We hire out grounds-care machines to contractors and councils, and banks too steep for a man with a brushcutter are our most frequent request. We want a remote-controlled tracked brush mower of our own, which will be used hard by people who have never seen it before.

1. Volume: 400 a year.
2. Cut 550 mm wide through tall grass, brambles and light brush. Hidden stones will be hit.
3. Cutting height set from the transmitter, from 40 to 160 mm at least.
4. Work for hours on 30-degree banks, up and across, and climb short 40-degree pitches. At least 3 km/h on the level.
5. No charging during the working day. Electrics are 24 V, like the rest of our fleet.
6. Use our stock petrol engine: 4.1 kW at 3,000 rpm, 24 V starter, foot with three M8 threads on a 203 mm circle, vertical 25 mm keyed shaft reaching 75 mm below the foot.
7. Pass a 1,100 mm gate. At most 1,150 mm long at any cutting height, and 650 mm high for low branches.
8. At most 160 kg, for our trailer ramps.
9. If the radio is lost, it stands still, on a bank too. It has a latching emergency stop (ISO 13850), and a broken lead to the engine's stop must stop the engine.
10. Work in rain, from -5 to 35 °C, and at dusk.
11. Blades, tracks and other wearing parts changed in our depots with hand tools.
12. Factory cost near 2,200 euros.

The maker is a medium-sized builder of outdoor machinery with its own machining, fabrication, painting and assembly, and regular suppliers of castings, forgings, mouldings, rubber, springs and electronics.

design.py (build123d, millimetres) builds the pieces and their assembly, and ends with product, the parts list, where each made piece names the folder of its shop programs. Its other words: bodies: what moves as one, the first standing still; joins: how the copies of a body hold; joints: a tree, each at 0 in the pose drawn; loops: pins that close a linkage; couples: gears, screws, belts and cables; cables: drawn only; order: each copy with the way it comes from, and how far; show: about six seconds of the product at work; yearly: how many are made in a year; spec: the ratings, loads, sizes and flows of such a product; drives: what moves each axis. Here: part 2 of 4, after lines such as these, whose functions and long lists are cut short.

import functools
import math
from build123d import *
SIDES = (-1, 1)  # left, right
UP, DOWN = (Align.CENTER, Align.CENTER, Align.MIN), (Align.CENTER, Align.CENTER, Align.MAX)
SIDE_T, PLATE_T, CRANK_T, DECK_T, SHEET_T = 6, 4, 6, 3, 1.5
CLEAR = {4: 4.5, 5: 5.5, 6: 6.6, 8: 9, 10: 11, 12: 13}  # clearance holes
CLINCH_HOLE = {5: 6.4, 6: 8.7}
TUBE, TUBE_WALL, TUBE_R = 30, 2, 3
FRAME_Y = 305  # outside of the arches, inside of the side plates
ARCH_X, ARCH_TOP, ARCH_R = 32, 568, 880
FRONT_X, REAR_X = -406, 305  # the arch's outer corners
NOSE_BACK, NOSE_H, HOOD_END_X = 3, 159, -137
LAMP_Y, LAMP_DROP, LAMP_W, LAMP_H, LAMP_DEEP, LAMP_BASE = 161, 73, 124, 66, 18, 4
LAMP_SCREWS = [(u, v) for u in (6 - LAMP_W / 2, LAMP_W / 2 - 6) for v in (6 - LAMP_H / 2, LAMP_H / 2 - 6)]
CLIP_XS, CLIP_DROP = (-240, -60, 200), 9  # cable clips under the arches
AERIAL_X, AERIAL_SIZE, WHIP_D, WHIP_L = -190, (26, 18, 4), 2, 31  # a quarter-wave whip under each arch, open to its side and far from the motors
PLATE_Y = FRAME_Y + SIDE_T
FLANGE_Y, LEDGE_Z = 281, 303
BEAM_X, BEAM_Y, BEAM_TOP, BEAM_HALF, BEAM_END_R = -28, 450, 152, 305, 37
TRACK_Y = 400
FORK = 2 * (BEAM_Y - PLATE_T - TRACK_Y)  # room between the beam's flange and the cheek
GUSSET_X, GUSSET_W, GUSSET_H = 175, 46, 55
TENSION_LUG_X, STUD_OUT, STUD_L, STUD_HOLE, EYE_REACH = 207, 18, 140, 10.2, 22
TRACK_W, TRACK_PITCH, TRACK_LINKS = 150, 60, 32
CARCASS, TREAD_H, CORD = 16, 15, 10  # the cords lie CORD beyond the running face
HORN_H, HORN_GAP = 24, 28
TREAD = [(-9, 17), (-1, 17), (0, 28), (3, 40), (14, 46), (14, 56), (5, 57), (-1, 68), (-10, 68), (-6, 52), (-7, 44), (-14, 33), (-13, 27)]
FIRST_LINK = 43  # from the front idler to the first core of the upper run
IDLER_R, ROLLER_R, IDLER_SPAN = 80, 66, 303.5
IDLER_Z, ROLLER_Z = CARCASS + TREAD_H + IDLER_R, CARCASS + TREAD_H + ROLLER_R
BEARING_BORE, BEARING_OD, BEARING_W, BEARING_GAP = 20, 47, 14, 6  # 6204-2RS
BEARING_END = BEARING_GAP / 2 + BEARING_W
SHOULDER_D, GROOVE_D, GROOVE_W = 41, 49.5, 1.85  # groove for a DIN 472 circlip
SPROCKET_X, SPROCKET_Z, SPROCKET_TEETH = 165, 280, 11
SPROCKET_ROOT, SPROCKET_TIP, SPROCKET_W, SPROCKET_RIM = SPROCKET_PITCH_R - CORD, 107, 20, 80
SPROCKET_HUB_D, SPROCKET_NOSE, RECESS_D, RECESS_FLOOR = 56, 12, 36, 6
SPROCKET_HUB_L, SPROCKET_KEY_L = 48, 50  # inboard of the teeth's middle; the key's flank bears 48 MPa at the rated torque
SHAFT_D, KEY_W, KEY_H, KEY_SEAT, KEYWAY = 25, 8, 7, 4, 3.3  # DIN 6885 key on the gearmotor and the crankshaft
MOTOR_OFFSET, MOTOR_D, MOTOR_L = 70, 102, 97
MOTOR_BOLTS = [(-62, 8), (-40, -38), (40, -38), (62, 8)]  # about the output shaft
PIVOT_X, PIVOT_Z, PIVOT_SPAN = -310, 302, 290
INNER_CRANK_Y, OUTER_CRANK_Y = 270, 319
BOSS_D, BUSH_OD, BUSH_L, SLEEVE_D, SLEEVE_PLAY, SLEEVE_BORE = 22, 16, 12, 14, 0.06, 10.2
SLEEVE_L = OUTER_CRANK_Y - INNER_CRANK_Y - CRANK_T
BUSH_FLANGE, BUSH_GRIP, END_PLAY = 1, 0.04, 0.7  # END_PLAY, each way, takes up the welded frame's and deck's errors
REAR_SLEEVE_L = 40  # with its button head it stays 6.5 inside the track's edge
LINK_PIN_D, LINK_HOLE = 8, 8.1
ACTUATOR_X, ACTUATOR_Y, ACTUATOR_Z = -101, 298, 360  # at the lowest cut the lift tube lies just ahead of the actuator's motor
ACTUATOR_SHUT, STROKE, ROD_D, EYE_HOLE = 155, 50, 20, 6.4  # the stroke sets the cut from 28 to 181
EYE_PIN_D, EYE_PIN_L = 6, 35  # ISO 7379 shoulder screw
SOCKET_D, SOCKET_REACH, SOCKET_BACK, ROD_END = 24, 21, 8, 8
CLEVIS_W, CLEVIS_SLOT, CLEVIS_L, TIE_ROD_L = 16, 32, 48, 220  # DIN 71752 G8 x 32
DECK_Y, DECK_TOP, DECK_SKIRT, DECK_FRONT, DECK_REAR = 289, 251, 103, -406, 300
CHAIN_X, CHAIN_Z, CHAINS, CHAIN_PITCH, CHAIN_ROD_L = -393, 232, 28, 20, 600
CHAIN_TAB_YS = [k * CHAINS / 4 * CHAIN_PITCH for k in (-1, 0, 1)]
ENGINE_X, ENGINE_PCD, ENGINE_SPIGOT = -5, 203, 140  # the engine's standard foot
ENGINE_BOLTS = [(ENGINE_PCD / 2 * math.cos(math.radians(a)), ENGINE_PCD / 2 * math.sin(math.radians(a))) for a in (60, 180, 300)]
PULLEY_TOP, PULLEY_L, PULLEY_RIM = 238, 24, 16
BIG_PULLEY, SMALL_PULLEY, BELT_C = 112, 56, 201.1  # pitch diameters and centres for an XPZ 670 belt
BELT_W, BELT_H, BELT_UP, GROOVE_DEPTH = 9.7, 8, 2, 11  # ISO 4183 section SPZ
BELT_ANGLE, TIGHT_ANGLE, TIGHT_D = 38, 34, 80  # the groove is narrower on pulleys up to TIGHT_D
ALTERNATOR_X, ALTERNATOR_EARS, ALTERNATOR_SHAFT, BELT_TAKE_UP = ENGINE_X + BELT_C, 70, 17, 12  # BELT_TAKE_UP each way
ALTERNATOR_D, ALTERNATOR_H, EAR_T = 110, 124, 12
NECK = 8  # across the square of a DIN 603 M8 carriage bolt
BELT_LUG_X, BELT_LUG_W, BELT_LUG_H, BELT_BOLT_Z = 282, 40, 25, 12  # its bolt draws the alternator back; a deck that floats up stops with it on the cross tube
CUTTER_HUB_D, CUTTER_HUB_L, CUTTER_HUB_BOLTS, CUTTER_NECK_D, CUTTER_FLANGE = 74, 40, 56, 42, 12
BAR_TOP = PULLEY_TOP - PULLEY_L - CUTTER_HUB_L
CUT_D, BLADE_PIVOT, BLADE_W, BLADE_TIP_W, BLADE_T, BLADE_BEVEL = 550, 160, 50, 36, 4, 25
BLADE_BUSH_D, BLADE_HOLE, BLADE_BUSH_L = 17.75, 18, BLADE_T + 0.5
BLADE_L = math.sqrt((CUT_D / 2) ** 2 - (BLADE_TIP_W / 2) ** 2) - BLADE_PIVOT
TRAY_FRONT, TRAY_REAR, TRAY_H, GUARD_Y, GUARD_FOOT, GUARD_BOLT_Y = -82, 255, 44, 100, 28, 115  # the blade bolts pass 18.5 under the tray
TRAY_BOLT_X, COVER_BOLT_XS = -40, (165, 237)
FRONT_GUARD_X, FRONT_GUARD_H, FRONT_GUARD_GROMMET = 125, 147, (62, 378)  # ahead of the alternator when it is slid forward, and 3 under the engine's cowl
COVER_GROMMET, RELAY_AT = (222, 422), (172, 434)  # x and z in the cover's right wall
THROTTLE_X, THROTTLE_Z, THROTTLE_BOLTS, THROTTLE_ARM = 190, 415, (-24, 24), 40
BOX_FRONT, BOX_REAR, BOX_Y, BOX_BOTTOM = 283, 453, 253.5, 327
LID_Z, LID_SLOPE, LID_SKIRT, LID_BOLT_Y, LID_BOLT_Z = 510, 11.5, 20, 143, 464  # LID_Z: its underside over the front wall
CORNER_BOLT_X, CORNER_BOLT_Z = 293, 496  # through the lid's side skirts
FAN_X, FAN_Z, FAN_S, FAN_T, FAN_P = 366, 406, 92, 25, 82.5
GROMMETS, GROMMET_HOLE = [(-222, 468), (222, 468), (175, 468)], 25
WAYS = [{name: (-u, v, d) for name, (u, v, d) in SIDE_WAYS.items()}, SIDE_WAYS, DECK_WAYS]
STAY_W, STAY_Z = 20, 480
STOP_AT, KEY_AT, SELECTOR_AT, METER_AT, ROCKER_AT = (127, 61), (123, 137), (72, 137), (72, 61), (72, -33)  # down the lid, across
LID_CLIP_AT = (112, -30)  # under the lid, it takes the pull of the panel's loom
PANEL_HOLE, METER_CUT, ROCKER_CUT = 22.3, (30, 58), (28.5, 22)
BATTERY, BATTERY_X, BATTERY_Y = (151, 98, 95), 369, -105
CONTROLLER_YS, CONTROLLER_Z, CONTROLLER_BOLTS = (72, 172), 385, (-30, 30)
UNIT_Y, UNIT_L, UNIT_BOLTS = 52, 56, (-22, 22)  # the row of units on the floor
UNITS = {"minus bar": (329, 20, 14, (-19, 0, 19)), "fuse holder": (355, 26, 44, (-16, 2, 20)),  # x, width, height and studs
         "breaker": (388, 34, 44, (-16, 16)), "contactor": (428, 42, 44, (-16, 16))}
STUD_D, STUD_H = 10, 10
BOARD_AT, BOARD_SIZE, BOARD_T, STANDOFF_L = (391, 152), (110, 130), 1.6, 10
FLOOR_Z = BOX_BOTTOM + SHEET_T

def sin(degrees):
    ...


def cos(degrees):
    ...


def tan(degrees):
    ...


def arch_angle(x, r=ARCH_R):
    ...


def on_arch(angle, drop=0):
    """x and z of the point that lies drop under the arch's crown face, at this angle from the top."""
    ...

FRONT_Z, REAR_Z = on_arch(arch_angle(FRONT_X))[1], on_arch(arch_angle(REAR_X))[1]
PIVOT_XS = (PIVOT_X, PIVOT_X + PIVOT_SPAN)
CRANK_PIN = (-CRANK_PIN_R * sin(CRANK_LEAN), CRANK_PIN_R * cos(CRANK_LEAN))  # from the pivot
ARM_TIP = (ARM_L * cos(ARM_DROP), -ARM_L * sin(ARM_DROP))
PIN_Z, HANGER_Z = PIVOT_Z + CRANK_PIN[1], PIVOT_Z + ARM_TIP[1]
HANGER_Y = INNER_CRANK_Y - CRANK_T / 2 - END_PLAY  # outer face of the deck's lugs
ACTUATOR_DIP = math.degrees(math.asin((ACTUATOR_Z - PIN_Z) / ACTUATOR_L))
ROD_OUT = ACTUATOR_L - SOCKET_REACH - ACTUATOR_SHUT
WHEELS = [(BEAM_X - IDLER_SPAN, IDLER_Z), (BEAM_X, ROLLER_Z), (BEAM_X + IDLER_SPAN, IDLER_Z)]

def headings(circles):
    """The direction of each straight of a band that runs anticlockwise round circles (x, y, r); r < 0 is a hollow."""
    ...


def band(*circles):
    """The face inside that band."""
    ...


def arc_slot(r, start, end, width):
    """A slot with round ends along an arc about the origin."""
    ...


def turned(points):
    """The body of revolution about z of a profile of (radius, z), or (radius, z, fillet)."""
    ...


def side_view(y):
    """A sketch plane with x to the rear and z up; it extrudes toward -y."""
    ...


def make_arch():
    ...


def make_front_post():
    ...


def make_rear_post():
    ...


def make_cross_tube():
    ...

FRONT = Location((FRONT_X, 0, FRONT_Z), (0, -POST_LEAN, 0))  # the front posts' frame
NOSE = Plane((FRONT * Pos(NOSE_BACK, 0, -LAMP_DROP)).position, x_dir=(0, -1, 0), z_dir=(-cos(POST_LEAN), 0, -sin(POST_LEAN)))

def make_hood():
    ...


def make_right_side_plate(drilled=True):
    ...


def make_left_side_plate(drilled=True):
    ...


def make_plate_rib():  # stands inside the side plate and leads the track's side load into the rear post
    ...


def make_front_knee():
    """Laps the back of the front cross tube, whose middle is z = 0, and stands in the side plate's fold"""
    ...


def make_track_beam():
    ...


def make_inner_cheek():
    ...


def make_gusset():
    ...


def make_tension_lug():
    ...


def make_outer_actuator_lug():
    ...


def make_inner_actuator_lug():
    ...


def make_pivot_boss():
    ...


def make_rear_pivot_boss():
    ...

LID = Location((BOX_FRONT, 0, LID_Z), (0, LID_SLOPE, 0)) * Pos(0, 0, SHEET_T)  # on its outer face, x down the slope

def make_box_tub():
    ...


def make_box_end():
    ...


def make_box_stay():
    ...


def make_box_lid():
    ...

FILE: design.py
def make_blade_bar():
    with BuildPart() as bar:
        with BuildSketch():
            add(band((0, -BLADE_PIVOT, 24), (2, 0, 36), (0, BLADE_PIVOT, 24), (-2, 0, 36)))
            with Locations((0, 0), *[(0, s * BLADE_PIVOT) for s in SIDES]):
                Circle(5.15, mode=Mode.SUBTRACT)
            with Locations(*[(0, s * CUTTER_HUB_BOLTS / 2) for s in SIDES]):
                Circle(4.2, mode=Mode.SUBTRACT)
        extrude(amount=-CRANK_T)
    return bar.part


BLADE_NECK, BLADE_LAND = 35, 0.3
BLADE_EDGES = [((BLADE_NECK, -BLADE_W / 2), (BLADE_L, -BLADE_TIP_W / 2)), ((BLADE_L, BLADE_TIP_W / 2), (BLADE_NECK, BLADE_W / 2))]


def make_blade(ground=True):  # two edges, so that it can be used either way round
    with BuildPart() as blade:
        with BuildSketch():
            add(band((0, 0, BLADE_W / 2 - 3), (20, -BLADE_W / 2 + 3, 0), *[(x, y, 0) for edge in BLADE_EDGES for x, y in edge], (20, BLADE_W / 2 - 3, 0)))
            Circle(BLADE_HOLE / 2, mode=Mode.SUBTRACT)
        extrude(amount=BLADE_T)
        for a, b in BLADE_EDGES if ground else ():
            way = (Vector(b) - Vector(a)).normalized()
            split(bisect_by=Plane((*a, BLADE_LAND), z_dir=(way.Y * sin(BLADE_BEVEL), -way.X * sin(BLADE_BEVEL), cos(BLADE_BEVEL))), keep=Keep.BOTTOM)
    return blade.part


# ---------------------------------------------------------------- bought: tracks and drives
TRACK_CIRCLES = [(*WHEELS[2], IDLER_R), (SPROCKET_X, SPROCKET_Z, SPROCKET_ROOT), (*WHEELS[0], IDLER_R)]


def track_loop(out):
    return band(*[(x, z, r + out) for x, z, r in TRACK_CIRCLES])


def on_track(s):
    """The running face at s along the cords, from the front idler up to the sprocket and on round: x along, z outward."""
    ways, circles = headings(TRACK_CIRCLES), TRACK_CIRCLES
    legs = []
    for k in (1, 0, 2):
        a, b = circles[(k + 1) % 3], circles[k]
        legs += [(a, ways[k], math.sqrt(math.dist(a[:2], b[:2]) ** 2 - (a[2] - b[2]) ** 2), False), (b, ways[k], math.radians((ways[k] - ways[k - 1]) % 360) * (b[2] + CORD), True)]
    s %= sum(leg[2] for leg in legs)
    for (x, z, r), way, length, curved in legs:
        if s <= length:
            break
        s -= length
    way, run = (way - math.degrees(s / (r + CORD)), 0) if curved else (way, s)
    return Plane((x + r * sin(way) - run * cos(way), 0, z - r * cos(way) - run * sin(way)), x_dir=(-cos(way), 0, -sin(way)), z_dir=(sin(way), 0, -cos(way)))


ENGAGED = on_track(FIRST_LINK + 8.5 * TRACK_PITCH).z_dir  # a pocket on the sprocket
SPROCKET_TURN = math.degrees(math.atan2(ENGAGED.Z, ENGAGED.X)) + 4 * 360 / SPROCKET_TEETH


def make_track():
    with BuildPart() as block:
        with BuildSketch(Plane.XY.offset(CARCASS - 4)):
            Polygon(*[(u, -v) for u, v in TREAD[::-1]], align=None)
            offset(amount=(TREAD_H + 4) * tan(17), kind=Kind.INTERSECTION)
        extrude(amount=TREAD_H + 4, taper=17)
    with BuildPart() as link:  # two tread blocks with the rib between them, and the two horns of the steel core
        with PolarLocations(0, 2):
            add(block.part)
        with BuildSketch(Plane.XZ):
            Polygon((-13, CARCASS - 3), (13, CARCASS - 3), (7, CARCASS + 5), (-7, CARCASS + 5), align=None)
        extrude(amount=24, both=True)
        with BuildSketch(Plane((0, 0, 2), x_dir=(1, 0, 0), z_dir=(0, 0, -1))):
            with Locations(*[(0, s * (HORN_GAP / 2 + 11)) for s in SIDES]):
                Rectangle(22, 22)
        extrude(amount=HORN_H + 2, taper=12)
        with Locations(*[(0, s * (TRACK_W / 2 - 18), 5) for s in SIDES]):  # mould lines across the thin edges, inside
            Box(2, 35, 2)
    with BuildPart() as track:
        with BuildSketch(Plane.XZ):
            add(track_loop(CARCASS))
            add(track_loop(5), mode=Mode.SUBTRACT)
        extrude(amount=TRACK_W / 2, both=True)
        with BuildSketch(Plane.XZ):  # the thick middle, on which the wheels run
            add(track_loop(6))
            add(track_loop(0), mode=Mode.SUBTRACT)
        extrude(amount=HORN_GAP / 2 + 26, both=True)
        with BuildSketch(Plane.XZ):  # the mould's seam along the middle of the tread
            add(track_loop(CARCASS + 1))
            add(track_loop(CARCASS - 1), mode=Mode.SUBTRACT)
        extrude(amount=0.8, both=True)
        with Locations(*[Location(on_track(FIRST_LINK + (k + 0.5) * TRACK_PITCH)) * Pos(0, 0, -4) for k in range(TRACK_LINKS)]):
            Box(34, SPROCKET_W + 2, SPROCKET_TIP - SPROCKET_ROOT + 4.5, align=UP, mode=Mode.SUBTRACT)  # pockets for the sprocket's teeth
        with Locations(*[Location(on_track(FIRST_LINK + k * TRACK_PITCH)) for k in range(TRACK_LINKS)]):
            add(link.part)
    return track.part


SHAFT_SHOULDER, SHAFT_END = TRACK_Y - SPROCKET_HUB_L - PLATE_Y, TRACK_Y + RECESS_FLOOR - 1 - PLATE_Y
GEAR_FLANGE, GEAR_BOSS, GEAR_CASE, GEAR_NOSE = 9, 16, 32, SHAFT_SHOULDER - 2


def make_gear_case():
    """Its face seats on the side plate at z = 0, about the output shaft; y is up."""
    with BuildPart() as case:
        with BuildSketch():
            add(band((0, 0, 48), (0, MOTOR_OFFSET, 58)))
            add(band(*[(u, v, 11) for u, v in MOTOR_BOLTS]))
        extrude(amount=GEAR_FLANGE)
        chamfer(case.faces().sort_by(Axis.Z)[-1].edges(), 1.5)
        extrude(band((0, 0, 42), (0, 46, 36)), GEAR_CASE)
        fillet(case.faces().sort_by(Axis.Z)[-1].edges(), 6)
        with Locations(*MOTOR_BOLTS):
            Cylinder(9, GEAR_BOSS, align=UP)
        Cylinder(26, GEAR_NOSE, align=UP)  # holds two ball bearings and the lip seal
        with Locations((0, MOTOR_OFFSET, 0)):
            Cylinder(MOTOR_D / 2 + 2, 10, align=DOWN)
        with Locations((0, 0, GEAR_FLANGE)):
            Cylinder(16.05, GEAR_NOSE, align=UP, mode=Mode.SUBTRACT)
        with Locations(*MOTOR_BOLTS):
            Cylinder(4, GEAR_BOSS, align=UP, mode=Mode.SUBTRACT)
    return case.part


def make_motor_can():
    with BuildPart() as can:
        with Locations((0, MOTOR_OFFSET, -10)):
            Cylinder(MOTOR_D / 2, MOTOR_L - 24, align=DOWN)
    return can.part


def make_motor_cap():  # brushes and the holding brake
    with BuildPart() as cap:
        with Locations((0, MOTOR_OFFSET, -MOTOR_L)):
            Cylinder(MOTOR_D / 2 + 2.5, 14, align=UP)
        chamfer(cap.edges().filter_by(GeomType.CIRCLE).sort_by(Axis.Z)[0], 3)
        with BuildSketch(Plane.XY.offset(5 - MOTOR_L)):  # the seam of the brake's cover
            with Locations((0, MOTOR_OFFSET)):
                Circle(MOTOR_D / 2 + 2.5)
                Circle(MOTOR_D / 2 + 2.5 - SEAM, mode=Mode.SUBTRACT)
        extrude(amount=SEAM, mode=Mode.SUBTRACT)
        with Locations((0, MOTOR_OFFSET, -MOTOR_L)):
            Cylinder(20, 4, align=DOWN)
        with Locations(Location((0, MOTOR_OFFSET + MOTOR_D / 2, 8 - MOTOR_L), (-90, 0, 0))):
            Cylinder(6, 8, align=UP)  # cable grommet
    return cap.part


def key_seat(d, width, depth, length, z):
    """The keyseat that a shaft along z has on its +x side."""
    with BuildPart() as seat:
        with BuildSketch(Plane.YZ.offset(d / 2 - depth)):
            with Locations((0, z)):
                SlotOverall(length, width, rotation=90)
        extrude(amount=depth)
    return seat.part


SPROCKET_KEY_Z = (SHAFT_SHOULDER + SHAFT_END) / 2 - 0.5


def make_gear_shaft():
    with BuildPart() as shaft:
        add(turned([(0, GEAR_FLANGE + 0.1), (16, GEAR_FLANGE + 0.1), (16, SHAFT_SHOULDER), (SHAFT_D / 2, SHAFT_SHOULDER), (SHAFT_D / 2, SHAFT_END - 1), (SHAFT_D / 2 - 1, SHAFT_END),
                    (5, SHAFT_END), (5, SHAFT_END - 26), (0, SHAFT_END - 26)]))
        add(key_seat(SHAFT_D, KEY_W, KEY_SEAT, SPROCKET_KEY_L, SPROCKET_KEY_Z), mode=Mode.SUBTRACT)
    return shaft.part


def make_key(width, height, length):
    with BuildPart() as key:
        with BuildSketch():
            SlotOverall(length, width)
        extrude(amount=height)
        chamfer(key.faces().sort_by(Axis.Z)[0].edges() + key.faces().sort_by(Axis.Z)[-1].edges(), 0.3)
    return key.part


ACTUATOR_NOSE, ACTUATOR_MOTOR = 142, 39
SEAM = 0.8  # width and depth of the joint between two shells of a bought unit


def make_actuator_housing():
    """The rear pin lies along y at the origin, the rod points to +z and the motor lies at +x."""
    gear_case = lambda less: band((-14, -14, 5 - less), (ACTUATOR_MOTOR + 2, 0, 19 - less), (-14, 14, 5 - less))
    with BuildPart() as housing:
        with BuildSketch(Plane.XY.offset(12)):
            add(gear_case(0))
        extrude(amount=24)
        fillet(housing.faces().sort_by(Axis.Z)[0].edges(), 3)
        with BuildSketch(Plane.XY.offset(26)):  # the seam of the gear cover
            add(gear_case(0))
            add(gear_case(SEAM), mode=Mode.SUBTRACT)
        extrude(amount=SEAM, mode=Mode.SUBTRACT)
        with BuildSketch(Plane.XY.offset(36)):
            RectangleRounded(36, 35, 4)
        extrude(amount=20)
        with BuildSketch(Plane.XY.offset(36)):  # the fluted tube
            RectangleRounded(32, 30, 7)
            with Locations(*[(u, s * 15) for u in (-6, 6) for s in SIDES]):
                Circle(1.6, mode=Mode.SUBTRACT)
        extrude(amount=ACTUATOR_NOSE - 42)
        with BuildSketch(Plane.XY.offset(ACTUATOR_NOSE - 6)):  # end cap with the wiper
            RectangleRounded(34, 32, 8)
        extrude(amount=6)
        with Locations((ACTUATOR_MOTOR + 2, 0, 36)):
            Cylinder(18.5, 83, align=UP)
        with Locations((ACTUATOR_MOTOR + 2, 0, 119)):  # the motor's end cap, with its two screws
            Cone(13, 8, 5, align=UP)
            with GridLocations(30, 0, 2, 1):
                Cylinder(2.5, 2, align=UP)
        with BuildSketch(Plane.XY.offset(112)):
            with Locations((ACTUATOR_MOTOR + 2, 0)):
                Circle(18.5)
                Circle(18.5 - SEAM, mode=Mode.SUBTRACT)
        extrude(amount=SEAM, mode=Mode.SUBTRACT)
        with Locations((0, 0, ACTUATOR_NOSE)):  # the screws of the tube's cap, sunk
            with GridLocations(23, 21, 2, 2):
                Cylinder(2.2, 1.5, align=DOWN, mode=Mode.SUBTRACT)
        with BuildSketch(Plane.XZ):
            add(band((0, 0, 9), (9, 13, 0), (-9, 13, 0)))
            Circle(EYE_HOLE / 2, mode=Mode.SUBTRACT)
        extrude(amount=12.5, both=True)
        with Locations((ACTUATOR_MOTOR - 8, 0, 4)):
            Cylinder(5, 9, align=UP)  # cable gland
        with Locations((0, 0, 36)):
            Cylinder(ROD_D / 2 + 0.1, ACTUATOR_NOSE, align=UP, mode=Mode.SUBTRACT)
    return housing.part


def make_actuator_rod():
    """Its eye lies at the origin."""
    with BuildPart() as rod:
        with Locations((0, 0, ROD_END)):
            Cylinder(ROD_D / 2, ACTUATOR_SHUT + ROD_END - 36, align=DOWN)
        chamfer(rod.edges().filter_by(GeomType.CIRCLE).sort_by(Axis.Z)[-1], 1.5)
        Cylinder(EYE_HOLE / 2, ROD_D, rotation=(90, 0, 0), mode=Mode.SUBTRACT)
    return rod.part


def make_clevis():
    """Its pin lies along y at the origin, and its thread points to +x."""
    with BuildPart() as clevis:
        with BuildSketch(Plane.XZ):
            add(band((-2, 0, CLEVIS_W / 2), (CLEVIS_SLOT + 6, -CLEVIS_W / 2, 0), (CLEVIS_SLOT + 6, CLEVIS_W / 2, 0)))
            Circle(LINK_HOLE / 2, mode=Mode.SUBTRACT)
        extrude(amount=CLEVIS_W / 2, both=True)
        Box(2 * CLEVIS_SLOT, 8, CLEVIS_W, mode=Mode.SUBTRACT)
        with Locations(Location((CLEVIS_SLOT, 0, 0), (0, 90, 0))):
            Cylinder(7, CLEVIS_L - CLEVIS_SLOT, align=UP)
            Cylinder(4, CLEVIS_L - CLEVIS_SLOT, align=UP, mode=Mode.SUBTRACT)
    return clevis.part


# ---------------------------------------------------------------- bought: engine, about its crankshaft; its foot lies on z = 0
COWL_FRONT, COWL_REAR, COWL_HALF, COWL_BASE, COWL_TOP, DOME_R = -205, 145, 154, 150, 263, 320
FUEL_CAP, STARTER, CRANK_BOSS = (112, -92), (45, 128), 10
OIL_FILLER = Location((-14, 70, 50), (-47, 0, 0))
TAIL_PIPE, TAIL_PIPE_D, TAIL_PIPE_L = Location((-220, 140, 56), (0, -105, 0)), 22, 110
SHAFT_STEP, SHAFT_TIP = PULLEY_TOP - DECK_TOP, BAR_TOP + 2 - DECK_TOP
ENGINE_KEY_L, ENGINE_KEY_Z = 50, (SHAFT_STEP + SHAFT_TIP) / 2


def cowl(wall):
    with BuildPart() as body:
        with BuildSketch(Plane.XY.offset(COWL_BASE - wall)):
            add(band((COWL_REAR - 85, COWL_HALF - 85, 85 - wall), (COWL_FRONT + 130, COWL_HALF - 130, 130 - wall), (COWL_FRONT + 130, 130 - COWL_HALF, 130 - wall), (COWL_REAR - 85, 85 - COWL_HALF, 85 - wall)))
        extrude(amount=COWL_TOP - COWL_BASE)
        with Locations((8, 0, COWL_TOP + 5 - DOME_R)):
            Sphere(DOME_R - wall, rotation=(0, 90, 0), mode=Mode.INTERSECT)
        if not wall:
            fillet([e for e in body.edges() if e.bounding_box().min.Z > COWL_BASE + 1 and e.center().Z < COWL_TOP - 1], 14)
    return body.part


def make_engine_cowl():
    """The fan cowl, with the fuel tank in its rear."""
    with BuildPart() as room:
        add(cowl(5))
        split(bisect_by=Plane.YZ.offset(48), keep=Keep.BOTTOM)
    with BuildPart() as seam:  # round the inner and rear edges of each honeycomb
        with BuildSketch(Plane.XY.offset(COWL_BASE)):
            with BuildLine():
                FilletPolyline((-150, 27), (-48, 27), (-24, 51), (41, 51), (41, 124), radius=8)
            trace(line_width=2 * SEAM)
            mirror(about=Plane.XZ)
        extrude(amount=COWL_TOP - COWL_BASE)
        with Locations((8, 0, COWL_TOP + 5 - DOME_R)):
            Sphere(DOME_R - SEAM, rotation=(0, 90, 0), mode=Mode.SUBTRACT)
    cells = [(32 - 13 * i, 15 * j + 7.5 * (i % 2)) for i in range(15) for j in range(2, 9)]
    cells = [(x, y) for x, y in cells if math.hypot(x, y) > 66 and y > 32 and math.hypot(min(x + 60, 0) * 1.1, y) < 127]
    with BuildPart() as body:
        add(cowl(0))
        add(room.part, mode=Mode.SUBTRACT)
        with BuildSketch(Plane.XY.offset(COWL_TOP - 6)):
            with Locations(*[(x, 0) for x in range(66, 116, 11)]):
                Rectangle(6, 22)
            for a in (20, -52):
                add(arc_slot(58, a, a + 32, 4))
                add(arc_slot(67, a + 4, a + 28, 4))
        extrude(amount=8, mode=Mode.SUBTRACT)
        add(seam.part, mode=Mode.SUBTRACT)
        with Locations((128, 0, 238)):  # the screw that holds the cowl to the tank, sunk
            Cylinder(6, 12, align=UP, mode=Mode.SUBTRACT)
            Cylinder(4, 3, align=UP)
        with Locations(*[(FUEL_CAP[0], s * FUEL_CAP[1], 226) for s in SIDES]):  # hollows for the fuel cap and the starter grip
            Cone(38, 52, 40, align=UP, mode=Mode.SUBTRACT)
        with Locations((0, 0, COWL_TOP)):
            Cylinder(48, 2.5, align=UP)  # badge
        with BuildSketch(Plane.XY.offset(226)):  # fuel cap
            with Locations(FUEL_CAP):
                Circle(28)
                with PolarLocations(30, 8):
                    Circle(5, mode=Mode.SUBTRACT)
        extrude(amount=26)
        with Locations(Location((88, 106, 252), (90, 40, 0))):  # starter grip
            Cylinder(11, 76)
            with Locations(*[(0, 0, 8 * k) for k in range(-4, 5)]):  # its ribs
                Cylinder(12, 4)
        with Locations((88, 106, 218)):
            Cylinder(7, 32, align=UP)
        with BuildSketch(Plane.XY.offset(195)):
            with Locations(*[(x, s * y) for x, y in cells for s in SIDES]):
                RegularPolygon(6.6, 6)  # honeycomb air inlets
            with Locations(*[(x, 0) for x in range(-140, -62, 12)]):
                Rectangle(6, 22)
        extrude(amount=75, mode=Mode.SUBTRACT)
    return body.part


def make_engine_block():
    with BuildPart() as block:
        with BuildSketch():
            Circle(92)
            with Locations(*ENGINE_BOLTS):
                Circle(13)
        extrude(amount=22)
        Cylinder(ENGINE_SPIGOT / 2, CRANK_BOSS, align=DOWN)
        with BuildSketch(Plane.XY.offset(22)):
            add(band((10, 0, 88), (-70, 40, 25), (-70, -40, 25)))
        extrude(amount=COWL_BASE - 22)
        with Locations((-150, 0, 82)):  # cylinder and head, with their fins
            Box(140, 84, 84)
            with GridLocations(10, 0, 12, 1):
                Box(3, 116, 112)
        with Locations((-234, 0, 80)):  # valve cover
            Box(30, 76, 82)
        fillet(block.faces().sort_by(Axis.X)[0].edges(), 8)
        with Locations(Location((-178, 0, 92), (90, 0, 0))):  # carburettor and exhaust port
            with Locations((0, 0, 24)):
                Cylinder(18, 218)
        with Locations((-178, -100, 44)):
            Cylinder(21, 40, align=UP)  # float bowl
        with Locations((-8, -128, 132)):  # governor plate, arm and spring post
            Box(130, 90, 3)
        with Locations((-58, -160, 92)):
            Box(10, 6, 80)
        with Locations((42, -160, 116)):
            Box(46, 3, 32)
        with BuildSketch(side_view(-158.5)):  # the slot and the bolt that set it
            with Locations((50, 123)):
                SlotOverall(24, 5)
        extrude(amount=3, mode=Mode.SUBTRACT)
        with BuildSketch(side_view(-161.5)):
            with Locations((26, 122)):
                RegularPolygon(5, 6, major_radius=False)
        extrude(amount=4)
        with Locations((*STARTER, 14)):
            Cylinder(30, COWL_BASE - 14, align=UP)
        with Locations((STARTER[0] - 8, STARTER[1] - 40, 120)):
            Box(44, 50, 40)
        with Locations(OIL_FILLER):  # oil filler
            Cylinder(10, 140, align=UP)
        with Locations((0, 0, -CRANK_BOSS)):
            Cylinder(16.05, 110, align=UP, mode=Mode.SUBTRACT)
        with Locations(*ENGINE_BOLTS):
            Cylinder(4, 22, align=UP, mode=Mode.SUBTRACT)
    return block.part


def make_oil_cap():
    with BuildPart() as cap:
        with Locations(OIL_FILLER * Pos(0, 0, 140)):
            Cylinder(21, 20, align=UP)
        fillet(cap.edges().filter_by(GeomType.CIRCLE), 4)
        with BuildSketch(Plane(OIL_FILLER).offset(160)):  # its grip
            SlotOverall(32, 7)
        extrude(amount=7, taper=8)
    return cap.part


def make_engine_covers():
    """The air cleaner on the left, the silencer on the right, and the fan under the cowl."""
    with BuildPart() as covers:
        with Locations((-158, -169, 90)):
            Box(146, 72, 116)
        with Locations((-168, 140, 84)):
            Box(116, 110, 104)
        fillet(covers.edges(), 9)
        with BuildSketch(side_view(-185)):  # the seam of the air cleaner's lid
            with Locations((-158, 90)):
                RectangleRounded(146, 116, 9)
                RectangleRounded(146 - 2 * SEAM, 116 - 2 * SEAM, 9 - SEAM, mode=Mode.SUBTRACT)
        extrude(amount=SEAM, mode=Mode.SUBTRACT)
        with Locations((-168, 195, 84)):  # louvres of the heat guard round the silencer
            with GridLocations(14, 0, 6, 1):
                Box(6, 6, 60, mode=Mode.SUBTRACT)
        with Locations(TAIL_PIPE):  # it blows forward and down, out under the hood's chin and away from the actuator
            Cylinder(TAIL_PIPE_D / 2, TAIL_PIPE_L, align=UP)
            Cylinder(TAIL_PIPE_D / 2 - SHEET_T, TAIL_PIPE_L, align=UP, mode=Mode.SUBTRACT)
        with Locations((-52, 0, COWL_BASE)):
            Cylinder(96, 52, align=UP)
    return covers.part


def make_crankshaft():
    r = SHAFT_D / 2
    with BuildPart() as shaft:
        add(turned([(0, 99.9), (0, SHAFT_TIP + 32), (5, SHAFT_TIP + 32), (5, SHAFT_TIP), (r - 1, SHAFT_TIP), (r, SHAFT_TIP + 1), (r, SHAFT_STEP), (16, SHAFT_STEP), (16, 99.9)]))
        add(key_seat(SHAFT_D, KEY_W, KEY_SEAT, ENGINE_KEY_L, ENGINE_KEY_Z), mode=Mode.SUBTRACT)
    return shaft.part


BELT_BOSS, BELT_TAP = ALTERNATOR_D / 2 + 7, 27
ALTERNATOR_POSTS = ((20, 26), (20, -4))  # plus and earth


def make_alternator():
    r = ALTERNATOR_D / 2
    with BuildPart() as case:
        with BuildSketch():
            SlotCenterToCenter(2 * ALTERNATOR_EARS, 26, rotation=90)
        extrude(amount=EAR_T)
        Cylinder(r, ALTERNATOR_H, align=UP)
        fillet(case.edges().group_by(Axis.Z)[-1], 10)
        for z in (34, 94):
            with Locations((0, 0, z)):
                with PolarLocations(r, 18):
                    Box(10, 7, 22, mode=Mode.SUBTRACT)
        with Locations(*[(u, v, ALTERNATOR_H) for u, v in ALTERNATOR_POSTS]):
            Cylinder(6, STUD_H, align=UP)
        with Locations(Location((BELT_BOSS, 0, BELT_BOLT_Z), (0, 90, 0))):  # takes the belt bolt
            Cylinder(9, BELT_TAP, align=DOWN)
            Cylinder(4, BELT_TAP, align=DOWN, mode=Mode.SUBTRACT)
        Cylinder(12.05, 100, align=UP, mode=Mode.SUBTRACT)
        with Locations(*[(0, s * ALTERNATOR_EARS) for s in SIDES]):
            Cylinder(CLEAR[8] / 2, EAR_T, align=UP, mode=Mode.SUBTRACT)
    return case.part


ALTERNATOR_SHOULDER = SHAFT_STEP - PULLEY_RIM + PULLEY_L  # this pulley's boss points up, so that the tray is shallow
ALTERNATOR_STEP, ALTERNATOR_KEY_L, ALTERNATOR_KEY_Z = ALTERNATOR_SHOULDER - PULLEY_L + 1, 16, ALTERNATOR_SHOULDER - PULLEY_L / 2
ALTERNATOR_TIP = ALTERNATOR_STEP - 14


def make_alternator_shaft():
    r = ALTERNATOR_SHAFT / 2
    with BuildPart() as shaft:
        add(turned([(0, 99.9), (0, ALTERNATOR_TIP), (5, ALTERNATOR_TIP), (5, ALTERNATOR_STEP), (r, ALTERNATOR_STEP), (r, ALTERNATOR_SHOULDER), (12, ALTERNATOR_SHOULDER), (12, 99.9)]))
        add(key_seat(ALTERNATOR_SHAFT, 5, 3, ALTERNATOR_KEY_L, ALTERNATOR_KEY_Z), mode=Mode.SUBTRACT)
    return shaft.part


def make_v_belt():
    top, low = BELT_W / 2, BELT_W / 2 - BELT_H * tan(BELT_ANGLE / 2)
    pitch_line = band((0, 0, BIG_PULLEY / 2), (BELT_C, 0, SMALL_PULLEY / 2)).face().outer_wire()
    with BuildPart() as belt:
        with BuildSketch(Plane(pitch_line @ 0, x_dir=pitch_line.tangent_at(0).cross(Vector(0, 0, 1)), z_dir=pitch_line.tangent_at(0))):
            Polygon((BELT_UP, -top), (BELT_UP, top), (BELT_UP - BELT_H, low), (BELT_UP - BELT_H, -low), align=None)
        sweep(path=pitch_line)
    return belt.part


def make_throttle_bracket():
    """On the alternator cover's wall at z = 0; y is up."""
    with BuildPart() as bracket:
        with BuildSketch():
            RectangleRounded(64, 30, 4)
            with Locations((-20, 0)):
                Rectangle(20, THROTTLE_ARM + 6, align=(Align.CENTER, Align.MAX))
            with Locations(*[(u, 0) for u in THROTTLE_BOLTS]):
                Circle(CLEAR[5] / 2, mode=Mode.SUBTRACT)
        extrude(amount=2)
        with Locations((-22, -THROTTLE_ARM, 2)):
            Box(14, 10, 14, align=UP)  # holds the wire's sheath
        add(turned([(0, 2), (12, 2), (12, 14), (4, 14), (4, 18), (9, 18), (9, 22), (0, 22)]))  # friction pivot
    return bracket.part


def make_throttle_lever():
    with BuildPart() as lever:
        with BuildSketch(Plane.XY.offset(14)):
            add(band((0, 0, 12), (17, 86, 4)))
            add(band((0, 0, 8), (0, -THROTTLE_ARM, 5)))
            Circle(4.05, mode=Mode.SUBTRACT)
        extrude(amount=4)
        with Locations((0, -THROTTLE_ARM, 14)):
            Cylinder(3, 9, align=DOWN)  # clamps the wire
        with BuildSketch(Plane.XZ.offset(-93)):
            with Locations((18, 24)):
                SlotOverall(58, 30, rotation=90)
            split(bisect_by=Plane.YZ.offset(18))
        revolve(axis=Axis((18, 93, 0), (0, 0, 1)))
    return lever.part


CHAIN_D, CHAIN_P, CHAIN_W, CHAIN_N = 4, 32, 16, 3


def make_chain():
    """Hangs from the inside of its first link's end."""
    r = (CHAIN_W - CHAIN_D) / 2
    side = (CHAIN_P + CHAIN_D) / 2 - r
    with BuildPart() as link:
        with BuildLine(Plane.XZ):
            Line((-r, 0), (-r, side))
            ThreePointArc((-r, side), (0, side + r), (r, side))
            Line((r, side), (r, -side))
            ThreePointArc((r, -side), (0, -side - r), (-r, -side))
            Line((-r, -side), (-r, 0))
        with BuildSketch():
            with Locations((-r, 0)):
                Circle(CHAIN_D / 2)
        sweep()
    return Part([Location((0, 0, -CHAIN_P / 2 - k * (CHAIN_P - 0.02)), (0, 0, 90 * (k % 2))) * link.part.solid() for k in range(CHAIN_N)])


# ---------------------------------------------------------------- bought: electrics
def make_lamp_body():
    with BuildPart() as body:
        with BuildSketch():
            RectangleRounded(LAMP_W, LAMP_H, 4)
            with Locations(*LAMP_SCREWS):
                Circle(1.9, mode=Mode.SUBTRACT)
        extrude(amount=LAMP_BASE)
        with BuildSketch(Plane.XY.offset(LAMP_BASE)):
            RectangleRounded(LAMP_W - 22, LAMP_H - 16, 3)
        extrude(amount=LAMP_DEEP - LAMP_BASE - 4, taper=10)
        with Locations(Location((0, 0, LAMP_DEEP - 2), (0, 0, 0))):  # a reflector trough for each LED
            with GridLocations(13, 0, 7, 1):
                Cylinder(5.5, LAMP_H - 26, rotation=(90, 0, 0), mode=Mode.SUBTRACT)
        Cylinder(5.5, 8, align=DOWN)
    return body.part


def make_lamp_lens():
    with BuildPart() as lens:
        with BuildSketch(Plane.XY.offset(LAMP_BASE)):
            RectangleRounded(LAMP_W - 4, LAMP_H - 4, 8)
        extrude(amount=LAMP_DEEP - LAMP_BASE, taper=10)
        fillet(lens.faces().sort_by(Axis.Z)[-1].edges(), 3)
        with BuildSketch(Plane.XY.offset(LAMP_BASE)):
            RectangleRounded(LAMP_W - 21, LAMP_H - 13, 3)
        extrude(amount=LAMP_DEEP - LAMP_BASE - 2, taper=10, mode=Mode.SUBTRACT)
        with Locations(*[(u + math.copysign(4, u), v + math.copysign(4, v), 0) for u, v in LAMP_SCREWS]):
            Box(15.5, 15.5, 3 * LAMP_DEEP, mode=Mode.SUBTRACT)
    return lens.part


def switch_body(collar, height, well):
    """A 22 mm panel switch (IEC 60947-5-1): collar on the panel at z = 0, barrel behind it."""
    with BuildPart() as body:
        Cylinder(collar / 2, height, align=UP)
        fillet(body.edges().group_by(Axis.Z)[-1], 1.2)
        Cylinder(11, 14, align=DOWN)
        with Locations((0, 0, 2)):
            Cylinder(well / 2 + 0.1, height, align=UP, mode=Mode.SUBTRACT)
    return body.part


def make_stop_body():
    with BuildPart() as body:
        add(switch_body(32, 13, 18))
        Cylinder(29, 0.8, align=UP)  # legend disc
    return body.part


def make_stop_head():
    with BuildPart() as head:
        with Locations((0, 0, 18)):
            Cylinder(20, 15, align=UP)
        fillet(head.edges().group_by(Axis.Z)[-1], 6)
        with Locations((0, 0, 7)):
            Cylinder(9, 12, align=UP)
    return head.part


def make_selector_body():
    return switch_body(30, 9, 23)


def knob(skirt, base, height, grip):
    with BuildPart() as handle:
        with Locations((0, 0, 2)):
            Cylinder(11.5, base - 2, align=UP)
        with Locations((0, 0, base)):
            Cone(skirt / 2, skirt / 2 - 2, 5, align=UP)
        with BuildSketch(Plane.XY.offset(base + 4)):
            RectangleRounded(grip, skirt - 5, 3)
        extrude(amount=height - base - 4, taper=5)
    return handle.part


def make_selector_handle():
    return knob(23, 9.1, 27, 9)


def make_key_body():
    with BuildPart() as body:
        add(switch_body(34, 13, 23))
        with Locations((24, 0, 1)):
            Box(20, 8, 4, align=UP)  # the strap of its rain cap
        with Locations((45, 0, 3)):
            Cone(19, 17, 18, align=UP)
        with BuildSketch(Plane.XY.offset(21)):
            with Locations((45, 0)):
                RectangleRounded(14, 30, 5)
        extrude(amount=15, taper=8)
    return body.part


def make_key_handle():
    return knob(31, 13.1, 33, 11)


def make_contact_block():
    """Screws on to a switch's barrel from behind, and clamps the panel."""
    with BuildPart() as block:
        with Locations((0, 0, -SHEET_T)):
            Cylinder(14.5, 13, align=DOWN)
            with Locations((0, 0, -13)):
                Box(29.5, 29.5, 6, align=DOWN)
                with GridLocations(10, 0, 2, 1):
                    Box(9.7, 38, 32, align=DOWN)
            Cylinder(11, 13, align=DOWN, mode=Mode.SUBTRACT)
    return block.part


def snap_case(cut, rim, deep):
    """A case that snaps into a cut-out of the lid."""
    with BuildPart() as case:
        with BuildSketch():
            RectangleRounded(*rim, 1.5)
        extrude(amount=2.2)
        Box(cut[0] - 0.3, cut[1] - 0.3, deep, align=DOWN)
        with BuildSketch(Plane.XZ):
            end = cut[0] / 2
            Polygon((end - 0.2, -SHEET_T), (end + 0.5, -SHEET_T - 0.1), (end - 0.2, -11), align=None)
            mirror(about=Plane.YZ)
        extrude(amount=5, both=True)
    return case.part


def make_voltmeter():
    with BuildPart() as meter:
        add(snap_case(METER_CUT, (34, 63), 20))
        with Locations((0, 0, 1.6)):
            Box(24, 50, 1, align=UP, mode=Mode.SUBTRACT)
    return meter.part


def make_rocker_housing():
    with BuildPart() as housing:
        add(snap_case(ROCKER_CUT, (35, 27), 17))
        with Locations((0, 0, -6)):
            Box(25.5, 19.2, 10, align=UP, mode=Mode.SUBTRACT)
        with Locations((0, 0, 0)):
            Cylinder(1.05, 21, rotation=(90, 0, 0), mode=Mode.SUBTRACT)
    return housing.part


def make_rocker():
    with BuildPart() as rocker:
        with BuildSketch(Plane.XZ):
            Polygon((-12, -1), (0, -2), (12, 1), (11, 7), (0, 4), (-11.5, 3.5), align=None)
        extrude(amount=9.5, both=True)
        Cylinder(1, 20.8, rotation=(90, 0, 0))
    return rocker.part


def make_fan_frame():
    with BuildPart() as frame:
        with BuildSketch():
            RectangleRounded(FAN_S, FAN_S, 4)
            Circle(44, mode=Mode.SUBTRACT)
            with GridLocations(FAN_P, FAN_P, 2, 2):
                Circle(2.15, mode=Mode.SUBTRACT)
        extrude(amount=FAN_T / 2, both=True)
        with Locations((0, 0, -FAN_T / 2)):
            Cylinder(18.5, 3, align=UP)
            Cylinder(2, 18, align=UP)
            with PolarLocations(0, 2, angular_range=180):
                Box(FAN_S - 2, 4, 3, align=UP)
    return frame.part


def make_fan_rotor():
    with BuildPart() as rotor:
        with Locations((0, 0, 1.3)):
            Cylinder(18.5, 21.2)
            with PolarLocations(29.5, 7):
                Box(24, 22, 1.2, rotation=(42, 0, 0))
        with Locations((0, 0, -FAN_T / 2)):
            Cylinder(2.03, 18.1, align=UP, mode=Mode.SUBTRACT)
    return rotor.part


def make_battery():
    with BuildPart() as battery:
        Box(*BATTERY, align=UP)
        fillet(battery.edges().filter_by(Axis.Z) + battery.edges().group_by(Axis.Z)[-1], 3)
        with Locations(*[(-60, s * 35, BATTERY[2]) for s in SIDES]):
            Box(12, 8, 5, align=UP)  # terminals
    return battery.part


def make_controller():  # its back lies on z = 0
    with BuildPart() as case:
        Box(92, 80, 22, align=UP)
        with Locations((0, -8, 22)):
            with GridLocations(9, 0, 10, 1):
                Box(2.5, 62, 10, align=UP)
        with Locations((0, 40, 4)):
            Box(76, 16, 14, align=UP)  # terminals: supply, motor, signal
        with Locations(*[(0, v, 0) for v in CONTROLLER_BOLTS]):
            Cylinder(2, 10, align=UP, mode=Mode.SUBTRACT)
    return case.part


def floor_unit(name):
    _, width, height, studs = UNITS[name]
    with BuildPart() as unit:
        with BuildSketch():
            RectangleRounded(width, UNIT_L, 4)
        extrude(amount=height)
        with Locations(*[(0, v, height) for v in studs]):
            Cylinder(STUD_D / 2, STUD_H, align=UP)  # main terminals
        with Locations(*[(0, v, 0) for v in UNIT_BOLTS]):
            Cylinder(2, 10, align=UP, mode=Mode.SUBTRACT)
    return unit.part


def make_minus_bar():
    return floor_unit("minus bar")


def make_fuse_holder():
    return floor_unit("fuse holder")


def make_breaker():
    return floor_unit("breaker")


def make_contactor():
    return floor_unit("contactor")


RELAY_S, RELAY_TAB, RELAY_DROP = 28, 2, 8


def make_ignition_relay():
    """Hangs by its tab from a screw at the origin, on the wall z = 0; y is up"""
    with BuildPart() as relay:
        with BuildSketch():
            with Locations((0, -RELAY_DROP - RELAY_S / 2)):
                RectangleRounded(RELAY_S, RELAY_S, 2)
        extrude(amount=RELAY_S)
        with BuildSketch():
            add(band((0, 0, 7), (-7, -RELAY_DROP, 0), (7, -RELAY_DROP, 0)))
            Circle(CLEAR[5] / 2, mode=Mode.SUBTRACT)
        extrude(amount=RELAY_TAB)
    return relay.part


def make_receiver():
    with BuildPart() as receiver:
        Box(47, 26, 15, align=UP)
        fillet(receiver.edges().filter_by(Axis.Z), 2)
    return receiver.part


def make_aerial():
    with BuildPart() as aerial:
        Box(*AERIAL_SIZE, align=UP)
        fillet(aerial.edges().filter_by(Axis.Z), 3)
        with Locations((0, WHIP_D - AERIAL_SIZE[1] / 2, AERIAL_SIZE[2])):
            Cylinder(WHIP_D / 2, WHIP_L, align=UP)
    return aerial.part


def grommet(ways):
    """Closes a hole of a wall whose outside is z = 0, and grips each cable in a hole of its own.

    Each hole is slit to the rim: the plugs pass the wall's bare hole, and the grommet is then laid round their cables."""
    r = GROMMET_HOLE / 2
    with BuildPart() as body:
        add(turned([(0, -2), (r + 3, -2), (r + 3, 0), (r, 0), (r, SHEET_T), (r + 1.5, SHEET_T), (r, SHEET_T + 3), (0, SHEET_T + 3)]))
        for u, v, d in ways.values():
            with Locations(Location((u, v), math.degrees(math.atan2(v, u)))):
                Cylinder(d / 2, 10, mode=Mode.SUBTRACT)
                Box(r + 3, 0.2, 10, align=(Align.MIN, Align.CENTER, Align.CENTER), mode=Mode.SUBTRACT)
    return body.part


def make_left_grommet():
    return grommet(WAYS[0])


def make_right_grommet():
    return grommet(WAYS[1])


def make_deck_grommet():
    return grommet(WAYS[2])

def make_cable_clip():
    """A tie on an adhesive base at z = 0, round a loom that runs along x."""
    with BuildPart() as clip:
        Box(14, 20, 3, align=UP)
        with BuildSketch(Plane.YZ):
            with Locations((0, CLIP_DROP)):
                Circle(7.2)
                Circle(6, mode=Mode.SUBTRACT)
        extrude(amount=2.4, both=True)
        with Locations((0, 0, CLIP_DROP + 6.5)):
            Box(7, 7, 5, align=UP)
    return clip.part


# ---------------------------------------------------------------- bought: standard parts
HEXAGON = {4: (7, 2.8, 3.2, 5), 5: (8, 3.5, 4.7, 6.2), 6: (10, 4, 5.2, 7), 8: (13, 5.3, 6.8, 9.2), 10: (16, 6.4, 8.4, 11.4), 12: (18, 7.5, 10.8, 14.4)}  # flats, head, nut, locknut
ROUND_HEAD = {3: (5.6, 2.4, 2), 3.5: (6.6, 2.9, 2), 4: (7.6, 2.2, 2.5), 5: (9.5, 2.75, 3), 6: (10.5, 3.3, 4), 10: (17.5, 5.5, 6)}  # across, high, recess


def hexagon(flats, height):
    r, edge = flats / 2, 0.06 * flats
    with BuildPart() as head:
        with BuildSketch():
            RegularPolygon(r, 6, major_radius=False)
        extrude(amount=height)
        add(turned([(0, 0), (r, 0), (r * 1.17, edge), (r * 1.17, height - edge), (r, height), (0, height)]), mode=Mode.INTERSECT)
    return head.part


def shank(d, length):
    return turned([(0, 0), (0, -length), (d / 2 - 0.1 * d, -length), (d / 2, 0.1 * d - length), (d / 2, 0)])


@functools.cache
def make_bolt(d, length):
    with BuildPart() as bolt:
        add(hexagon(*HEXAGON[d][:2]))
        add(shank(d, length))
    return bolt.part


@functools.cache
def make_screw(d, length):
    across, high, recess = ROUND_HEAD[d]
    with BuildPart() as screw:
        add(turned([(0, 0), (across / 2, 0), (across / 2, 0.25 * high), (0.42 * across, 0.65 * high), (0.25 * across, high), (0, high)]))
        add(shank(d, length))
        with BuildSketch(Plane.XY.offset(high)):
            RegularPolygon(recess / 2, 6, major_radius=False)
        extrude(amount=-0.6 * high, mode=Mode.SUBTRACT)
    return screw.part


@functools.cache
def make_nut(d, lock=False):
    flats, _, high, total = HEXAGON[d]
    with BuildPart() as nut:
        add(hexagon(flats, high))
        if lock:
            with Locations((0, 0, high)):
                Cone(0.47 * flats, 0.4 * flats, total - high, align=UP)
        Cylinder(d / 2, total, align=UP, mode=Mode.SUBTRACT)
    return nut.part


BLADE_NUT_H = 10  # DIN 985 M10


def make_blade_nut():
    with BuildPart() as nut:
        add(make_nut(10, True))
        split(bisect_by=Plane.XY.offset(BLADE_NUT_H), keep=Keep.BOTTOM)
    return nut.part


CARRIAGE_L, CARRIAGE_PLAIN = 30, 8


def make_carriage_bolt():  # DIN 603 M8
    across, high, square = 20, 4.5, 5
    dome = (across ** 2 / 4 + high ** 2) / (2 * high)
    with BuildPart() as bolt:
        with Locations((0, 0, high - dome)):
            Sphere(dome)
        split(bisect_by=Plane.XY)
        Box(NECK, NECK, square, align=DOWN)
        Cylinder(3.6, CARRIAGE_PLAIN, align=DOWN)
        with Locations((0, 0, -CARRIAGE_PLAIN)):
            add(shank(8, CARRIAGE_L - CARRIAGE_PLAIN))
    return bolt.part


@functools.cache
def make_ring(bore, outside, height):
    with BuildPart() as ring:
        Cylinder(outside / 2, height, align=UP)
        Cylinder(bore / 2, height, align=UP, mode=Mode.SUBTRACT)
    return ring.part


def make_rod(d, length):
    with BuildPart() as rod:
        Cylinder(d / 2, length, align=DOWN)
    return rod.part


SHOULDER_SCREW = {6: (5, 9.5, 10, 4.5, 3), 8: (6, 11, 13, 5.5, 4)}  # ISO 7379: thread and its length, head across and high, recess


def make_shoulder_screw(d, length):
    """The shoulder's end lies on z = 0."""
    m, tail, across, high, recess = SHOULDER_SCREW[d]
    with BuildPart() as screw:
        add(turned([(0, 0), (d / 2, 0), (d / 2, length), (across / 2, length), (across / 2, length + high - 0.5), (across / 2 - 0.5, length + high), (0, length + high)]))
        add(shank(m, tail))
        with BuildSketch(Plane.XY.offset(length + high)):
            RegularPolygon(recess / 2, 6, major_radius=False)
        extrude(amount=-0.6 * high, mode=Mode.SUBTRACT)
    return screw.part


@functools.cache
def make_clinch_nut(d):
    across, high = {5: (8.7, 2), 6: (11, 4)}[d]
    return turned([(d / 2, -0.9), (CLINCH_HOLE[d] / 2, -0.9), (CLINCH_HOLE[d] / 2, 0), (across / 2, 0), (across / 2, high), (d / 2, high)])


def make_flanged_bush():
    r, b, end = (BUSH_OD + BUSH_GRIP) / 2, SLEEVE_D / 2, BUSH_FLANGE - BUSH_L
    return turned([(b, end), (r - 0.45, end), (r, end + 0.8), (r, 0), (BOSS_D / 2, 0), (BOSS_D / 2, BUSH_FLANGE), (b, BUSH_FLANGE)])


def make_circlip():
    r = GROOVE_D / 2
    with BuildPart() as ring:
        with BuildSketch():
            Circle(r)
            with Locations((0, -0.9)):
                Circle(r - 3.5, mode=Mode.SUBTRACT)
            with Locations(*[(s * 6, 4.3 - r) for s in SIDES]):
                Circle(3.2)
                Circle(1.25, mode=Mode.SUBTRACT)
            Rectangle(7.3, r, align=(Align.CENTER, Align.MAX), mode=Mode.SUBTRACT)
        extrude(amount=1.75)
    return ring.part


# ---------------------------------------------------------------- places
def aim(x, y, z, way):
    """Stands a part at x, y, z with its own z along way."""
    return Location(Plane((x, y, z), z_dir=way))


def outward(x, y, z, side, way=1):
    """On one side of the machine, y from its middle: z points outward (inward with way = -1) and y up."""
    return Location(Plane((x, side * y, z), x_dir=(-side * way, 0, 0), z_dir=(0, side * way, 0)))


def keyed(shaft, d, depth, z):
    """A key in the keyseat of the shaft that stands at this place."""
    return shaft * Location((d / 2 - depth, 0, z), (0, 90, 0))


TOP, UNDER = (0, 0, 1), (0, 0, -1)
FRONT_TUBE = FRONT * Pos(NOSE_BACK + SHEET_T + TUBE / 2, 0, TUBE / 2 - NOSE_H + 3)
CHEEK_Y = TRACK_Y - FORK / 2  # the inner cheek's face toward the wheels
AXLES = [outward(x, TRACK_Y, z, s) for s in SIDES for x, z in WHEELS]
IDLER_AXLES, ROLLER_AXLES = [axle for k, axle in enumerate(AXLES) if k % 3 != 1], AXLES[1::3]
FORK_OUT, FORK_IN = Pos(0, 0, FORK / 2 + PLATE_T), Location((0, 0, -FORK / 2 - PLATE_T), (180, 0, 0))
AXLE_NUT_SEATS = [axle * (FORK_IN if k % 3 == 1 else FORK_OUT * Pos(0, 0, CRANK_T)) for k, axle in enumerate(AXLES)]  # an idler's nut and head bear on its tensioners' eyes
AXLE_HEAD_SEATS = [axle * (FORK_OUT if k % 3 == 1 else FORK_IN * Pos(0, 0, CRANK_T)) for k, axle in enumerate(AXLES)]
FORK_FACES = ((BEAM_Y, 1), (CHEEK_Y - PLATE_T, -1))  # a tensioner on each sets the idler square
EYES = [Location(Plane((BEAM_X + e * IDLER_SPAN, s * y, IDLER_Z), x_dir=(-e, 0, 0), z_dir=(0, s * out, 0))) for y, out in FORK_FACES for s in SIDES for e in SIDES]
TENSION_LUGS = [Location((BEAM_X + e * TENSION_LUG_X, s * y, IDLER_Z), (0, 0, 90 - 90 * s * out)) for y, out in FORK_FACES for s in SIDES for e in SIDES]
STUDS = [eye * Location((EYE_REACH, 0, STUD_OUT), (0, 90, 0)) for eye in EYES]
LUG_AT = IDLER_SPAN - TENSION_LUG_X - EYE_REACH  # along the stud
GEARMOTORS = [outward(SPROCKET_X, PLATE_Y, SPROCKET_Z, s) for s in SIDES]
SHAFTS = [motor * Rot(0, 0, 90 + s * (90 - SPROCKET_TURN)) for motor, s in zip(GEARMOTORS, SIDES)]
SPROCKETS = [shaft * Pos(0, 0, TRACK_Y - PLATE_Y) for shaft in SHAFTS]
PIVOTS = [outward(x, INNER_CRANK_Y + (CRANK_T + length) / 2, PIVOT_Z, s) for x, length in zip(PIVOT_XS, (SLEEVE_L, REAR_SLEEVE_L)) for s in SIDES]
FRONT_PIVOTS, REAR_PIVOTS = PIVOTS[:2], PIVOTS[2:]
HANGERS = [outward(x + ARM_TIP[0], HANGER_Y, HANGER_Z, s) for x in PIVOT_XS for s in SIDES]
LINKS = [outward(x + CRANK_PIN[0], INNER_CRANK_Y - CLEVIS_W / 2, PIN_Z, s) for x in PIVOT_XS for s in SIDES]
TIE_RODS = [aim(PIVOT_X + CRANK_PIN[0] + PIVOT_SPAN / 2, s * INNER_CRANK_Y, PIN_Z, (1, 0, 0)) for s in SIDES]
PUSH = (-cos(ACTUATOR_DIP), 0, -sin(ACTUATOR_DIP))
ACTUATORS = [Location(Plane((ACTUATOR_X, s * ACTUATOR_Y, ACTUATOR_Z), x_dir=(PUSH[2], 0, -PUSH[0]), z_dir=PUSH)) for s in SIDES]
EYE_PINS = [outward(ACTUATOR_X, FLANGE_Y + EYE_PIN_L, ACTUATOR_Z, s, -1) for s in SIDES]
ROD_EYES = [actuator * Pos(0, 0, ACTUATOR_SHUT + ROD_OUT) for actuator in ACTUATORS]
SOCKET_BOLTS = [eye * Rot(-90 * s, 0, 0) for eye, s in zip(ROD_EYES, SIDES)]
ENGINE, ALTERNATOR, BAR = Pos(ENGINE_X, 0, DECK_TOP), Pos(ALTERNATOR_X, 0, DECK_TOP), Pos(ENGINE_X, 0, BAR_TOP)
DECK_UNDER, BAR_UNDER = DECK_TOP - DECK_T, BAR_TOP - CRANK_T
BLADE_PINS = [aim(ENGINE_X, s * BLADE_PIVOT, BAR_UNDER, UNDER) for s in SIDES]
EARS = [Pos(ALTERNATOR_X, s * ALTERNATOR_EARS, DECK_TOP) for s in SIDES]
BELT_BOLT = aim(BELT_LUG_X + CRANK_T / 2, 0, DECK_TOP + BELT_BOLT_Z, (1, 0, 0))
CHAIN_YS = [(k - (CHAINS - 1) / 2) * CHAIN_PITCH for k in range(CHAINS)]
CHAIN_SPACER_YS = [y + CHAIN_PITCH / 2 for y in CHAIN_YS[:-1] if y + CHAIN_PITCH / 2 not in CHAIN_TAB_YS]
RELAY = outward(RELAY_AT[0], GUARD_Y - SHEET_T, RELAY_AT[1], 1, -1)
GUARD_BOLTS = [(x, s * GUARD_BOLT_Y) for x in (TRAY_BOLT_X, *COVER_BOLT_XS) for s in SIDES]
THROTTLE = outward(THROTTLE_X, GUARD_Y, THROTTLE_Z, -1)
LAMPS = [Location(NOSE) * Pos(-s * LAMP_Y, 0, 0) for s in SIDES]
STOP, KEY, SELECTOR, METER, ROCKER = [LID * Pos(*at, 0) for at in (STOP_AT, KEY_AT, SELECTOR_AT, METER_AT, ROCKER_AT)]
FANS = [Location((FAN_X, s * (BOX_Y - SHEET_T - FAN_T / 2), FAN_Z), (-90, 0, 0)) for s in SIDES]  # both blow to the left
FAN_BOLTS = [outward(FAN_X + u * FAN_P / 2, BOX_Y, FAN_Z + v * FAN_P / 2, s) for s in SIDES for u in SIDES for v in SIDES]
CONTROLLERS = [Location(Plane((BOX_FRONT + SHEET_T, y, CONTROLLER_Z), x_dir=(0, 1, 0), z_dir=(1, 0, 0))) for y in CONTROLLER_YS]
ENTRIES = [Location(Plane.YZ.offset(BOX_FRONT)) * Pos(at) for at in GROMMETS]
COVER_ENTRY = outward(COVER_GROMMET[0], GUARD_Y, COVER_GROMMET[1], 1, -1)
GUARD_ENTRY = Location(Plane.YZ.offset(FRONT_GUARD_X)) * Pos(*FRONT_GUARD_GROMMET, 0)
CORNER_BOLTS = [outward(CORNER_BOLT_X, BOX_Y, CORNER_BOLT_Z, s) for s in SIDES]
FLOOR_UNITS = {name: Location((x, UNIT_Y, FLOOR_Z)) for name, (x, *_) in UNITS.items()}
BOARD = Pos(*BOARD_AT, BOX_BOTTOM + STANDOFF_L)
RECEIVER = Location(Plane((BOX_REAR - SHEET_T, 190, 420), x_dir=(0, -1, 0), z_dir=(-1, 0, 0)))
LOOM_Y = FRAME_Y - TUBE / 2


def under_arch(x, side, drop):
    u, z = on_arch(arch_angle(x), TUBE + drop)
    return [u, side * LOOM_Y, z]


def stuck_under_arch(x, side, half_length):
    """A flat base bridges the arch's hollow."""
    return Location(under_arch(x, side, half_length ** 2 / 2 / (ARCH_R - TUBE)), (0, arch_angle(x), 0)) * Rot(180, 0, 0)


CLIPS = [stuck_under_arch(x, s, 7) for s in SIDES for x in CLIP_XS]
LID_CLIP = LID * Location((*LID_CLIP_AT, -SHEET_T), (180, 0, 90))
AERIALS = [stuck_under_arch(AERIAL_X, s, AERIAL_SIZE[0] / 2) * Rot(0, 0, 90 - 90 * s) for s in SIDES]  # their whips stand outboard

if __name__ == "__main__":
    def many(piece, places):
        return [place * piece for place in places]

    def lifted(places, z, flip=False):
        return [place * Pos(0, 0, z) * Rot(180 * flip, 0, 0) for place in places]

    washer_6, washer_8, washer_12 = make_ring(6.4, 12, 1.6), make_ring(8.4, 16, 1.6), make_ring(13, 24, 2.5)
    both = [Pos(0, s * LOOM_Y, 0) for s in SIDES]
    turns = [Pos(BEAM_X, 0, 0) * Rot(0, 0, 90 - 90 * s) for s in SIDES]
    bearings = [axle * Pos(0, 0, z) for axle in AXLES for z in (-BEARING_END, BEARING_GAP / 2)]

    assembly = Compound(children=[
        Location((0, 0, 0)) * make_left_side_plate(),  # Left side plate-1
        Location((0, 0, 0)) * make_right_side_plate(),  # Right side plate-1
        *many(make_plate_rib(), [Location((REAR_X + SIDE_T / 2, s * FRAME_Y, LEDGE_Z), (0, 0, 90 - 90 * s)) for s in SIDES]),  # Plate rib
        *many(make_front_knee(), [FRONT_TUBE * Location(((TUBE + SIDE_T) / 2, 0, 0), (0, 0, 90 - 90 * s)) for s in SIDES]),  # Front knee
        *many(make_track_beam(), turns),  # Track beam
        *many(make_inner_cheek(), [Pos(BEAM_X, s * (CHEEK_Y - PLATE_T / 2), 0) for s in SIDES]),  # Inner cheek
        *many(make_gusset(), [turn * Pos(e * GUSSET_X, PLATE_Y, BEAM_TOP) for turn in turns for e in SIDES]),  # Gusset
        *many(make_tension_lug(), TENSION_LUGS),  # Tension lug
        *many(make_pivot_boss(), FRONT_PIVOTS),  # Pivot boss
        *many(make_rear_pivot_boss(), REAR_PIVOTS),  # Rear pivot boss
        *many(make_outer_actuator_lug(), [Pos(ACTUATOR_X, s * (PLATE_Y + PLATE_T / 2), ACTUATOR_Z) for s in SIDES]),  # Outer actuator lug
        *many(make_inner_actuator_lug(), [Pos(ACTUATOR_X, s * (FLANGE_Y + PLATE_T / 2), ACTUATOR_Z) for s in SIDES]),  # Inner actuator lug
        *many(make_front_post(), [side * FRONT for side in both]),  # Front post
        *many(make_rear_post(), [side * Location((REAR_X, 0, REAR_Z), (0, 0, 180)) for side in both]),  # Rear post
        *many(make_arch(), both),  # Arch
        *many(make_cross_tube(), [FRONT_TUBE, Pos(REAR_X - TUBE / 2, 0, BOX_BOTTOM - TUBE / 2)]),  # Cross tube
        Location((0, 0, 0)) * make_hood(),  # Hood-1
        Location((0, 0, 0)) * make_box_tub(),  # Box tub-1
        *many(make_box_end(), [Pos(0, s * (BOX_Y - SHEET_T / 2), 0) for s in SIDES]),  # Box end
        *many(make_box_stay(), [Pos(BOX_FRONT + STAY_W / 2, s * (BOX_Y + FRAME_Y - TUBE) / 2, STAY_Z) for s in SIDES]),  # Box stay
        Location((0, 0, 0)) * make_box_lid(),  # Box lid-1
        *many(make_clinch_nut(5), [aim(BOX_REAR - SHEET_T, s * LID_BOLT_Y, LID_BOLT_Z, (-1, 0, 0)) for s in SIDES]),  # Lid nut
        *many(make_screw(5, 8), [aim(BOX_REAR + SHEET_T, s * LID_BOLT_Y, LID_BOLT_Z, (1, 0, 0)) for s in SIDES]),  # Lid screw
